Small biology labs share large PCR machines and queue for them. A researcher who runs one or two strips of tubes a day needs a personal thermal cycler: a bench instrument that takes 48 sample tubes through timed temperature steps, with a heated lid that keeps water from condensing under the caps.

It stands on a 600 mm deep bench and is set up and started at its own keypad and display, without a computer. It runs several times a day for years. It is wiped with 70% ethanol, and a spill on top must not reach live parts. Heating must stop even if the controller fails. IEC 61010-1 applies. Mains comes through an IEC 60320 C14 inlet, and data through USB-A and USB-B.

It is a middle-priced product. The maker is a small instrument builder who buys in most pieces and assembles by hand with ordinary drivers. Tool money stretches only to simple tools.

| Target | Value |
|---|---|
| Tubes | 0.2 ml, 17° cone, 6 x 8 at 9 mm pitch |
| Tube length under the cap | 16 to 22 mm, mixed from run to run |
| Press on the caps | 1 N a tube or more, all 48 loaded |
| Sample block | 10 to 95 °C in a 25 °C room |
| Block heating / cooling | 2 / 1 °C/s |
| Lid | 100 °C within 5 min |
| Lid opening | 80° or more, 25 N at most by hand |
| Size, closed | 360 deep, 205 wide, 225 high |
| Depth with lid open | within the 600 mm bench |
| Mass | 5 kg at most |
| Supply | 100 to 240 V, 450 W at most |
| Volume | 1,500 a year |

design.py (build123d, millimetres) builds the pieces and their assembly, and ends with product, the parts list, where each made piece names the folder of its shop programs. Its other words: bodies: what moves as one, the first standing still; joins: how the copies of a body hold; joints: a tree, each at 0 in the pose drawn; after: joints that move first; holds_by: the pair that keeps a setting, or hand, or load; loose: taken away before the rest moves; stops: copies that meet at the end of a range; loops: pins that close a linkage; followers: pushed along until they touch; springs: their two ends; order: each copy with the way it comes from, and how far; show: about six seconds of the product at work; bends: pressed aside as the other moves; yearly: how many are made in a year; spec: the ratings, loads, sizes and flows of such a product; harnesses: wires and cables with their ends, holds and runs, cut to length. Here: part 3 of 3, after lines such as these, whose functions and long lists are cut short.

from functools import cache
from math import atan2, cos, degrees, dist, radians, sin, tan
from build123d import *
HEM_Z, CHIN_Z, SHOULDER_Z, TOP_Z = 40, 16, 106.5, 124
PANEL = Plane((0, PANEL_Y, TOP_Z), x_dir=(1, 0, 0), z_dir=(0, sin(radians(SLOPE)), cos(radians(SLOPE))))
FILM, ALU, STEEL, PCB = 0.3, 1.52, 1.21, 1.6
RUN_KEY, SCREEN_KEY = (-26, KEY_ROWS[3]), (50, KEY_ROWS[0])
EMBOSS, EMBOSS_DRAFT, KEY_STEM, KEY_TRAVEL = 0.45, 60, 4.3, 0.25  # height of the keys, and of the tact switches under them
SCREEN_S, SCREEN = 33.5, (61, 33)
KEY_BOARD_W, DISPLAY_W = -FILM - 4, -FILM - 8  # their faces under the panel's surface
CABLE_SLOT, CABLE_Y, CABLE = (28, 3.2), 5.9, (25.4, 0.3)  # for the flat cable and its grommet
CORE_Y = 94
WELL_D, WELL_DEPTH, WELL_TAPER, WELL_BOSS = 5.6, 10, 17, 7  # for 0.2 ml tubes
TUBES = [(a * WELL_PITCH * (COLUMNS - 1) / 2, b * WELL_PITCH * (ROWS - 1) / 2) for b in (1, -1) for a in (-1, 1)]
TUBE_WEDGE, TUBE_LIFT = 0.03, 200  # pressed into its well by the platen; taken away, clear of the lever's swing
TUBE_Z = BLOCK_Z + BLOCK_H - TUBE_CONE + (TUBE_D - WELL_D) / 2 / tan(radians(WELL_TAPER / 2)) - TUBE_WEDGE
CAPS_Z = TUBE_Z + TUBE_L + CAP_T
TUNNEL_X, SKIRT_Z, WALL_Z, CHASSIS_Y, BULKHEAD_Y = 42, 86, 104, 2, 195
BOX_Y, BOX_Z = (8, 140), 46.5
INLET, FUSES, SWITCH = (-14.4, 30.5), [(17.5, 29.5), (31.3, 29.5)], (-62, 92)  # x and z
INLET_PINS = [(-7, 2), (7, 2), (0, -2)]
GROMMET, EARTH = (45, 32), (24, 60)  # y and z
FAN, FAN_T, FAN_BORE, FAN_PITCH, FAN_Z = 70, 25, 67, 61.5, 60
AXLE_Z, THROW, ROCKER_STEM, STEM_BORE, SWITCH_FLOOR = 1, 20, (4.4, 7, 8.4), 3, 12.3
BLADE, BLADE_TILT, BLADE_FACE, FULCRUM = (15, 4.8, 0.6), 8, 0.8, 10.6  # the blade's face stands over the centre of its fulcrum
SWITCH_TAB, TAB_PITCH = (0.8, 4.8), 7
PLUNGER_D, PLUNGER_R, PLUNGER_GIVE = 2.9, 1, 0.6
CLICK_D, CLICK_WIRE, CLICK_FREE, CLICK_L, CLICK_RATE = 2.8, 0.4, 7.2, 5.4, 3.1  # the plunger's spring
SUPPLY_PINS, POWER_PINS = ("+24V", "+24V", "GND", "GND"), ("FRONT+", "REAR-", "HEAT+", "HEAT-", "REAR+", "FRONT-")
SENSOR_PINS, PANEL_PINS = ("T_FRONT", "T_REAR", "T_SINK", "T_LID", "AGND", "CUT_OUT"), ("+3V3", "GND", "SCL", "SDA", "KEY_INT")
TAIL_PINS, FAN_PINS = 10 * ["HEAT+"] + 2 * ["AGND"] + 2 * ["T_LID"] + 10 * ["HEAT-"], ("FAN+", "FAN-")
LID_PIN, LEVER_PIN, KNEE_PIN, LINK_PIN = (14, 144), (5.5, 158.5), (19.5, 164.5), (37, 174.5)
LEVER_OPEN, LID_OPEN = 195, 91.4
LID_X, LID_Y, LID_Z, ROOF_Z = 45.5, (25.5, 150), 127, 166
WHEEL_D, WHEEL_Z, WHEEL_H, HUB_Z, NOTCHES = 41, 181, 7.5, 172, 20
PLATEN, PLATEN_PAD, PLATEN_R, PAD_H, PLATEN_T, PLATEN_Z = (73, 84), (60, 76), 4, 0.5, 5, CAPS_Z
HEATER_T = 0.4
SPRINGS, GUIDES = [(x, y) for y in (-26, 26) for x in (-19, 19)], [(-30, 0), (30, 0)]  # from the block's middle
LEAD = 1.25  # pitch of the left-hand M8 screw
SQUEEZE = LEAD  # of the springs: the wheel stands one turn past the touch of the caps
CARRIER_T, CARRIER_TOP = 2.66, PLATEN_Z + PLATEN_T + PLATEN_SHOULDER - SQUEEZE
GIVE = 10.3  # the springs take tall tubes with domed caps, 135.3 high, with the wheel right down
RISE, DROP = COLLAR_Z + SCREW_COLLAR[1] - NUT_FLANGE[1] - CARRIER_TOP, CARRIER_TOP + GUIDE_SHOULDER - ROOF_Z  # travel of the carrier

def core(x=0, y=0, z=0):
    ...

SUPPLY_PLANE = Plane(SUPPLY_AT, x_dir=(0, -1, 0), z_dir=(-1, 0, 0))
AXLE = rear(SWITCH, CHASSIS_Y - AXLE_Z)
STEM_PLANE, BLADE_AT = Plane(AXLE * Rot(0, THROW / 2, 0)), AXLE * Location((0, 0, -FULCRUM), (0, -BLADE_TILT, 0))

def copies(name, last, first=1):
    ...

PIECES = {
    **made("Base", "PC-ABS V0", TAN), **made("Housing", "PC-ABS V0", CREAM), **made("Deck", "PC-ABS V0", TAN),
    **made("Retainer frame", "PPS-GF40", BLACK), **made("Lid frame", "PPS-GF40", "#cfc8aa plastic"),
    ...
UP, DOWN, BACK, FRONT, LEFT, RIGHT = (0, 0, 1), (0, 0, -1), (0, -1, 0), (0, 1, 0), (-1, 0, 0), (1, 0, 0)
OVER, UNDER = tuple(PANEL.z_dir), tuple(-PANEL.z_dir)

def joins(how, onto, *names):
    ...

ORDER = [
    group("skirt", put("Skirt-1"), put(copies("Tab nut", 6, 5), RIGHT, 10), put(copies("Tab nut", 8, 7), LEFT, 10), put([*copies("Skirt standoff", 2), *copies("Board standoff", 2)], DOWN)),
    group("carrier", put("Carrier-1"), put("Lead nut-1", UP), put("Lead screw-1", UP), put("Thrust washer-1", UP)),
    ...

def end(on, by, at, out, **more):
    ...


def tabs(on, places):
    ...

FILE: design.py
def plug(board, ref):
    return {"board": f"{board} board-1", "ref": ref}


def loom(name, after, a, b, run, wires, cover="ties", **holds):
    """Wires from one plug to another, pin to pin."""
    return {"name": name, "after": after, "ends": {"a": a, "b": b}, "holds": holds, "runs": [{"via": ["a", *run, "b"], "cover": cover}],
            "wires": [[net, f"a.{pin}", f"b.{pin}", wire, amps] for pin, (net, wire, amps) in enumerate(wires, 1)]}


def signals(nets):
    return [(net, f"AWG26 {colour}", 0.1) for net, colour in zip(nets, ("red", "black", "yellow", "green", "white", "violet"))]


LIVE, NEUTRAL = "AWG18 brown 600 V", "AWG18 blue 600 V"
HARNESSES = [
    {"name": "Mains", "after": "Earth nut-1",
     "ends": {"inlet": tabs("Mains inlet-1", {pin: (INLET[0] + x, BOX_Y[0] + 20, INLET[1] + z) for pin, (x, z) in zip(("N", "L", "E"), INLET_PINS)}),
              **{f"fuse{i}": tabs(f"Fuse holder-{i}", {"1": (x, BOX_Y[0] + 32, z - 2.8), "2": (x, BOX_Y[0] + 32, z + 2.8)}) for i, (x, z) in enumerate(FUSES, 1)},
              "switch": tabs("Switch housing-1", {str(i + 1): (SWITCH[0] + TAB_PITCH * i, CHASSIS_Y + 16, SWITCH[1]) for i in (0, 1)}),
              "supply": end("Power supply-1", "JST VH 3", SUPPLY_PLANE.from_local_coords((56, 0, 11)), LEFT, row=UP),
              "earth": end("Earth stud-1", "ring M4", (-TUNNEL_X - ALU, *EARTH), FRONT, row=LEFT)},
     "holds": {"box": {"at": (0, 82, 32), "along": LEFT}, "wall": {"by": "Grommet-1", "at": (-TUNNEL_X - ALU / 2, *GROMMET), "along": LEFT}, "side": {"at": (-63, 44, 50), "along": UP}},
     "runs": [["inlet", 47, "box"], ["fuse1", 38, "box"], ["fuse2", 48, "box"], {"via": ["box", 64, (-25, 65, 32), "wall", 31, "side"], "cover": "sleeve"},
              {"via": ["side", 55, "switch"], "cover": "sleeve"}, ["side", 50, (-75, 50, 70), (-79, 60, 70), "supply"], ["side", 42, (-56, 48, 68), (-48, 44, 66), "earth"]],
     "wires": [["L", "inlet.L", "fuse1.1", LIVE, 4], ["N", "inlet.N", "fuse2.1", NEUTRAL, 4], ["L fused", "fuse1.2", "switch.1", LIVE, 4], ["L switched", "switch.2", "supply.1", LIVE, 4],
               ["N fused", "fuse2.2", "supply.3", NEUTRAL, 4], ["PE", "inlet.E", "earth.1", "AWG18 green-yellow 600 V", 0]]},
    loom("24 V", "Control screw-6", end("Power supply-1", "JST VH 4", SUPPLY_PLANE.from_local_coords((-56, 0, 9)), LEFT, row=UP), plug("Control", "J1"), [105, (-60, 200, 45), "t", 80, (40, 212, 35)],
         [(net, "AWG18 black" if net == "GND" else "AWG18 red", 7) for net in SUPPLY_PINS], t={"by": "tape", "on": "Chassis-1", "at": (0, BULKHEAD_Y + ALU + 3.2, 23), "along": RIGHT}),
    loom("Core power", "Control screw-6", plug("Core", "J1"), plug("Control", "J2"), [95, (0, 194, 108), (22, 204, 100), (36, 204, 82)],
         [(net, f"AWG18 {colour}", amps) for net, colour, amps in zip(POWER_PINS, ("red", "orange", "yellow", "white", "blue", "black"), (6, 6, 2, 2, 6, 6))]),
    loom("Sensors", "Control screw-6", plug("Core", "J2"), plug("Control", "J3"), [85, (25, 184, 114), (50, 195, 110), (50, 207, 95)], signals(SENSOR_PINS), "twisted"),
    loom("Fan", "Control screw-6", end("Fan frame-1", "lead", (FAN / 2, BULKHEAD_Y - 2.5, FAN_Z + 5), RIGHT, row=UP, pitch=1.5), plug("Control", "J4"), [36, (46, 205, 66)], signals(FAN_PINS), "twisted"),
    loom("Display", "Display screw-4", plug("Key", "J2"), end("Display-1", "JST PH 4", PANEL.from_local_coords((0, SCREEN_S + 12, DISPLAY_W - PCB - 6)), UNDER, row=LEFT), [40], signals(PANEL_PINS[:4]), "twisted"),
    loom("Keypad", "@housing", plug("Control", "J5"), plug("Key", "J1"), [100, (35, 222, 45)], signals(PANEL_PINS), "twisted"),
    {"name": "Lid", "after": "Cable grommet-1", "ends": {"core": plug("Core", "J3"), "lid": end("Lid heater-1", "lead", (0, CORE_Y - 26, PLATEN_Z + PLATEN_T + 1), BACK, row=LEFT)},
     "holds": {"grommet": {"by": "Cable grommet-1", "at": (0, CABLE_Y, TOP_Z - 0.25), "along": (0.001, 0, 1)},  # the hair of slant lays the cable's width across the product
               "root": {"by": "tape", "on": "Lid heater-1", "at": (0, CORE_Y - 35, PLATEN_Z + PLATEN_T + HEATER_T + 0.3), "along": (0.001, 1, 0)}},
     "runs": [["core", 34, (0, 10, 98.5), (0, CABLE_Y, 110), "grommet", 85, (0, 6.6, 135), (0, 6.8, 146), (0, 13, 151.2), (0, 22, 147), (0, 35, 139), "root", 9, "lid"]],
     "cables": [{"kind": "FFC 24-way 1.0 pitch", "from": "core", "to": "lid", "cores": [[net, str(pin), str(pin), "white", 0.2] for pin, net in enumerate(TAIL_PINS, 1)]}]},  # the heater's own tail, ten cores each way for its 2 A
]


def act(name, joint, start, stop, grip, at, by, curve):
    return {"act": name, "joint": joint, "from": start, "to": stop, "grip": grip, "at": tuple(at), "hold": "Base-1", "by": by, "curve": curve, "source": "worked"}


TURNS, RAISED, HANDLE, RIM = 360 / LEAD, RISE * 360 / LEAD, (0, 150, 179), (0, CORE_Y + WHEEL_D / 2, WHEEL_Z + 3)
TOUCH, STEM_TOP = SQUEEZE * TURNS, tuple(PANEL.from_local_coords((*RUN_KEY, KEY_BOARD_W + KEY_STEM)))
TOGGLE, THREAD = [["Lid gasket-1", "Retainer frame-1"], ["Lever washer-1", "Hinge post-1"], ["Lever washer-2", "Hinge post-1"]], [["Lead screw-1", "Lead nut-1"]]
RIM_RAISED, PLUNGER_TOP = Vector(RIM).rotate(Axis((0, CORE_Y, 0), UP), -RAISED), tuple(STEM_PLANE.offset(-CLICK_L).origin)
LOADED, TUBE_GRIP = range(1, len(TUBES) + 1), core(*TUBES[0], CAPS_Z - 4).position
CLAMP = [*THREAD, ["Lead screw-1", "Thrust washer-1"], *[["Platen-1", f"Tube cap-{i}"] for i in LOADED], *copies("Platen spring", 4)]
CLICK, TAPER = ["Switch spring-1", ["Switch plunger-1", "Switch blade-1"]], [["Tube-1", "Well block-1"], "taper friction"]

ACTS = [
    act("switch on", "switch", 0, THROW, "Switch rocker-1", (SWITCH[0] - 6, CHASSIS_Y - 5, SWITCH[1]), CLICK, [[0, 4.4], [8.4, 3.1], [11.6, 0], [19.5, -1], [THROW, 3]]),
    act("lift lever", "lever", 0, LEVER_OPEN, "Lever cover-1", HANDLE, TOGGLE, [[0, 13], [1, 11], [3, 3], [10, 2], [40, 3.5], [170, 2.5], [LEVER_OPEN, 2]]),
    act("tube into hole", "tube 1", WELL_DEPTH, 0, "Tube-1", TUBE_GRIP, TAPER, [[WELL_DEPTH, 0], [0.5, 0], [0, 3]]),
    act("close lever", "lever", LEVER_OPEN, 0, "Lever cover-1", HANDLE, TOGGLE, [[LEVER_OPEN, 3], [170, 2.5], [40, 1.5], [20, 3], [10, 8], [3, 3], [1, -5], [0, -6]]),
    act("tighten wheel", "wheel", RAISED, 0, "Thumbwheel-1", RIM_RAISED, CLAMP, [[RAISED, 5], [TOUCH + 40, 5], [TOUCH, 85], [0, 100]]),
    act("key press", "run key", 0, KEY_TRAVEL, "Key stem-1", STEM_TOP, ["the embossed film over it", "the bought tact switch"], [[0, 0.5], [0.15, 3.5], [KEY_TRAVEL, 2.8]]),
    act("loosen wheel", "wheel", 0, RAISED, "Thumbwheel-1", RIM, CLAMP, [[0, 77], [TOUCH, 66], [TOUCH + 40, 5], [RAISED, 5]]),
    act("tube from hole", "tube 1", 0, WELL_DEPTH, "Tube-1", TUBE_GRIP, TAPER, [[0, 2], [0.5, 0], [WELL_DEPTH, 0]]),
]
product = {
    "name": "personal 48-well thermal cycler", "yearly": 1500, "pieces": PIECES,
    "bodies": {
        "frame": [],
        "lid": ["Lid frame-1", "Lid shell-1", "Lid gasket-1", "Thrust washer-1", *copies("Shell screw", 2)],
        "lever": ["Lever knuckle-1", "Lever cover-1", *copies("Cover screw", 2), *copies("Lever washer", 2)],
        "link": ["Toggle link-1", "Lever pin-2", "Link pin-1"],
        "wheel": ["Thumbwheel-1", "Lead screw-1"],
        "carrier": ["Carrier-1", "Lead nut-1", *copies("Guide screw", 2), *copies("Platen spring", 4)],
        "platen": ["Platen-1", "Lid heater-1", "Insulator-1", *copies("Platen screw", 4)],
        "rocker": ["Switch rocker-1", "Switch spring-1"], "plunger": ["Switch plunger-1"], "blade": ["Switch blade-1"], "rotor": ["Fan rotor-1"], "key": ["Key stem-1"],
        **{f"tube {i}": [f"Tube-{i}", f"Tube cap-{i}"] for i in LOADED},
    },
    "joins": [
        *joins("press", "Chassis-1", *copies("Floor nut", 4), *copies("Supply standoff", 4), *copies("Control standoff", 6), "Earth stud-1"),
        *joins("press", "Mains box-1", *copies("Tab nut", 4)), *joins("press", "Skirt-1", *copies("Tab nut", 8, 5), *copies("Skirt standoff", 2), *copies("Board standoff", 2)),
        *joins("press", "Key plate-1", *copies("Key standoff", 5), *copies("Display standoff", 4), *copies("Panel stud", 4)),
        *joins("press", "Base-1", *copies("Side insert", 4), *copies("Foot pad", 4)), *joins("press", "Retainer frame-1", *copies("Clamp insert", 2), "Cable grommet-1"),
        *joins("press", "Hinge post-1", *copies("Lid pin", 2), "Lever pin-1"), *joins("press", "Toggle link-1", "Lever pin-2", "Link pin-1"),
        *joins("press", "Supply shield-1", *copies("Supply standoff", 4)), ["Thumbwheel-1", "Lead screw-1", "press"], ["Lead nut-1", "Carrier-1", "press"],
        *joins("snap", "Mains box-1", *copies("Fuse holder", 2)), ["Switch housing-1", "Chassis-1", "snap"],
        *joins("solder", "Core board-1", *copies("Peltier module", 4), *copies("Block thermistor", 2), *copies("Thermal fuse", 2), "Sink thermistor-1"), *joins("solder", "Control board-1", "USB-A socket-1", "USB-B socket-1"), ["Key switch-1", "Key board-1", "solder"],
        *joins("glue", "Well block-1", *copies("Block thermistor", 2), *copies("Thermal fuse", 2)), ["Sink thermistor-1", "Heat sink-1", "glue"],
        *joins("glue", "Chassis-1", *copies("Duct foam", 2)), *joins("glue", "Hinge post-1", *copies("Bumper", 2)),
        ["Overlay-1", "Key plate-1", "glue"], *joins("glue", "Overlay-1", "Screen window-1", "Lamp window-1"), ["Lid gasket-1", "Lid frame-1", "glue"], ["Lid heater-1", "Platen-1", "glue"], ["Insulator-1", "Lid heater-1", "glue"],
        *joins("glue", "Core board-1", *copies("Core gasket", 2)), ["Graphite foil-1", "Heat sink-1", "glue"], ["Graphite foil-2", "Well block-1", "glue"],
        ["Seal label-1", "Skirt-1", "glue"], ["Notice label-1", "Chassis-1", "glue"], ["Rating label-1", "Mains box-1", "glue"],
    ],
    "joints": [
        {"name": "lever", "type": "hinge", "on": "frame", "moves": "lever", "at": (0, *LEVER_PIN), "axis": RIGHT, "range": [0, LEVER_OPEN], "holds_by": ["Lever washer-1", "Hinge post-1"]},
        # Lid and link don't turn all round: they follow the lever, the lid through 91 degrees
        {"name": "lid", "type": "hinge", "on": "frame", "moves": "lid", "at": (0, *LID_PIN), "axis": RIGHT},
        {"name": "link", "type": "hinge", "on": "lever", "moves": "link", "at": (0, *KNEE_PIN), "axis": RIGHT},
        {"name": "carrier", "type": "slide", "on": "lid", "moves": "carrier", "at": (0, CORE_Y, CARRIER_TOP), "axis": UP, "range": [-DROP, RISE]},
        {"name": "wheel", "type": "screw", "on": "carrier", "moves": "wheel", "at": (0, CORE_Y, WHEEL_Z), "axis": UP, "pitch": -LEAD, "range": [-DROP * TURNS, RAISED], "holds_by": ["Lead screw-1", "Lead nut-1"]},
        {"name": "platen", "type": "slide", "on": "carrier", "moves": "platen", "at": (0, CORE_Y, PLATEN_Z), "axis": UP, "range": [-SQUEEZE, GIVE - SQUEEZE], "holds_by": "load"},  # at higher settings it ends on the screw's tip, 4 above the tallest caps
        {"name": "switch", "type": "hinge", "on": "frame", "moves": "rocker", "at": tuple(AXLE.position), "axis": DOWN, "range": [0, THROW], "holds_by": ["Switch plunger-1", "Switch blade-1"]},
        {"name": "plunger", "type": "slide", "on": "rocker", "moves": "plunger", "at": PLUNGER_TOP, "axis": tuple(STEM_PLANE.z_dir), "range": [0, PLUNGER_GIVE]},
        {"name": "blade", "type": "hinge", "on": "frame", "moves": "blade", "at": tuple(BLADE_AT.position), "axis": UP, "range": [0, 2 * BLADE_TILT]},
        {"name": "fan", "type": "hinge", "on": "frame", "moves": "rotor", "at": (0, BULKHEAD_Y, FAN_Z), "axis": FRONT},
        {"name": "run key", "type": "slide", "on": "frame", "moves": "key", "at": STEM_TOP, "axis": UNDER, "range": [0, KEY_TRAVEL]},
        *[{"name": f"tube {i}", "type": "slide", "on": "frame", "moves": f"tube {i}", "at": (x, CORE_Y + y, TUBE_Z), "axis": UP, "range": [0, TUBE_LIFT], "loose": True,
           "holds_by": [f"Tube-{i}", "Well block-1"], "after": {"lever": LEVER_OPEN, "lid": LID_OPEN}} for i, (x, y) in enumerate(TUBES, 1)],
    ],
    "loops": [{"between": ["link", "lid"], "at": (0, *LINK_PIN), "axis": RIGHT}, {"between": ["wheel", "lid"], "at": (0, CORE_Y, (ROOF_Z + HUB_Z) / 2), "axis": UP}],  # the screw turns in the roof, so its thread moves the carrier
    "followers": [
        {"joint": "platen", "between": ["Platen-1", *copies("Tube cap", 4)], "toward": -1},
        {"joint": "plunger", "between": ["Switch plunger-1", "Switch blade-1"], "toward": -1},
        {"joint": "blade", "between": ["Switch blade-1", "Switch plunger-1"], "toward": 1},  # as it tips when switched on; the plunger tips it back alike
    ],
    "stops": [
        {"joint": "lever", "at": 0, "between": ["Lever knuckle-1", "Toggle link-1"]}, {"joint": "lever", "at": LEVER_OPEN, "between": ["Lever cover-1", "Bumper-1"]},
        {"joint": "wheel", "at": RAISED, "between": ["Lead nut-1", "Lead screw-1"]}, {"joint": "carrier", "at": -DROP, "between": ["Guide screw-1", "Lid frame-1"]},
        {"joint": "platen", "at": -SQUEEZE, "between": ["Platen screw-1", "Carrier-1"]}, {"joint": "platen", "at": GIVE - SQUEEZE, "between": ["Platen-1", "Lead nut-1"]},
        *[{"joint": "switch", "at": at, "between": ["Switch rocker-1", "Switch housing-1"]} for at in (0, THROW)],
        *[{"joint": f"tube {i}", "at": 0, "between": [f"Tube-{i}", "Well block-1"]} for i in LOADED],
    ],
    "springs": [{"copy": f"Platen spring-{i}", "from": ["platen", (x, CORE_Y + y, PLATEN_Z + PLATEN_T)], "to": ["carrier", (x, CORE_Y + y, CARRIER_TOP - CARRIER_T)]} for i, (x, y) in enumerate(SPRINGS, 1)]
    + [{"copy": "Switch spring-1", "from": ["plunger", PLUNGER_TOP], "to": ["rocker", tuple(AXLE.position)]}],
    "bends": [["Lid gasket-1", "Retainer frame-1"]],  # it only stops draughts: the full push on the caps lifts its front to a bare touch
    "order": ORDER, "harnesses": HARNESSES,
    "spec": {
        "size": [326, 184, 201], "grams": 4000, "volts": 230, "watts": 400, "hot": {"Lid heater-1": 110, "Well block-1": 100},
        "mates": [["Well block-1", "tube 0.2 hole"], ["Well block-1", "pitch 9"]], "range_c": [4, 105],
        "wetted": ["Well block-1", "Platen-1"], "meets": ["water", "ethanol"],  # condensate and cleaning; the sample touches only its tube
        "work": [{"drive": "wheel", "by": "finger", "out": "carrier", "travel": RISE + DROP, "newtons": 100}],
        "loads": [{"on": "Platen-1", "newtons": 120, "way": UP}], "acts": ACTS,
    },
    "show": [{"move": {"lever": LEVER_OPEN}, "seconds": 2}, {"move": {"lever": 0}, "seconds": 2}, {"move": {"wheel": -300}, "seconds": 1}, {"move": {"switch": THROW}, "seconds": 0.3}, {"light": True, "move": {"fan": 1440}, "seconds": 1.2, "steady": True}],
}
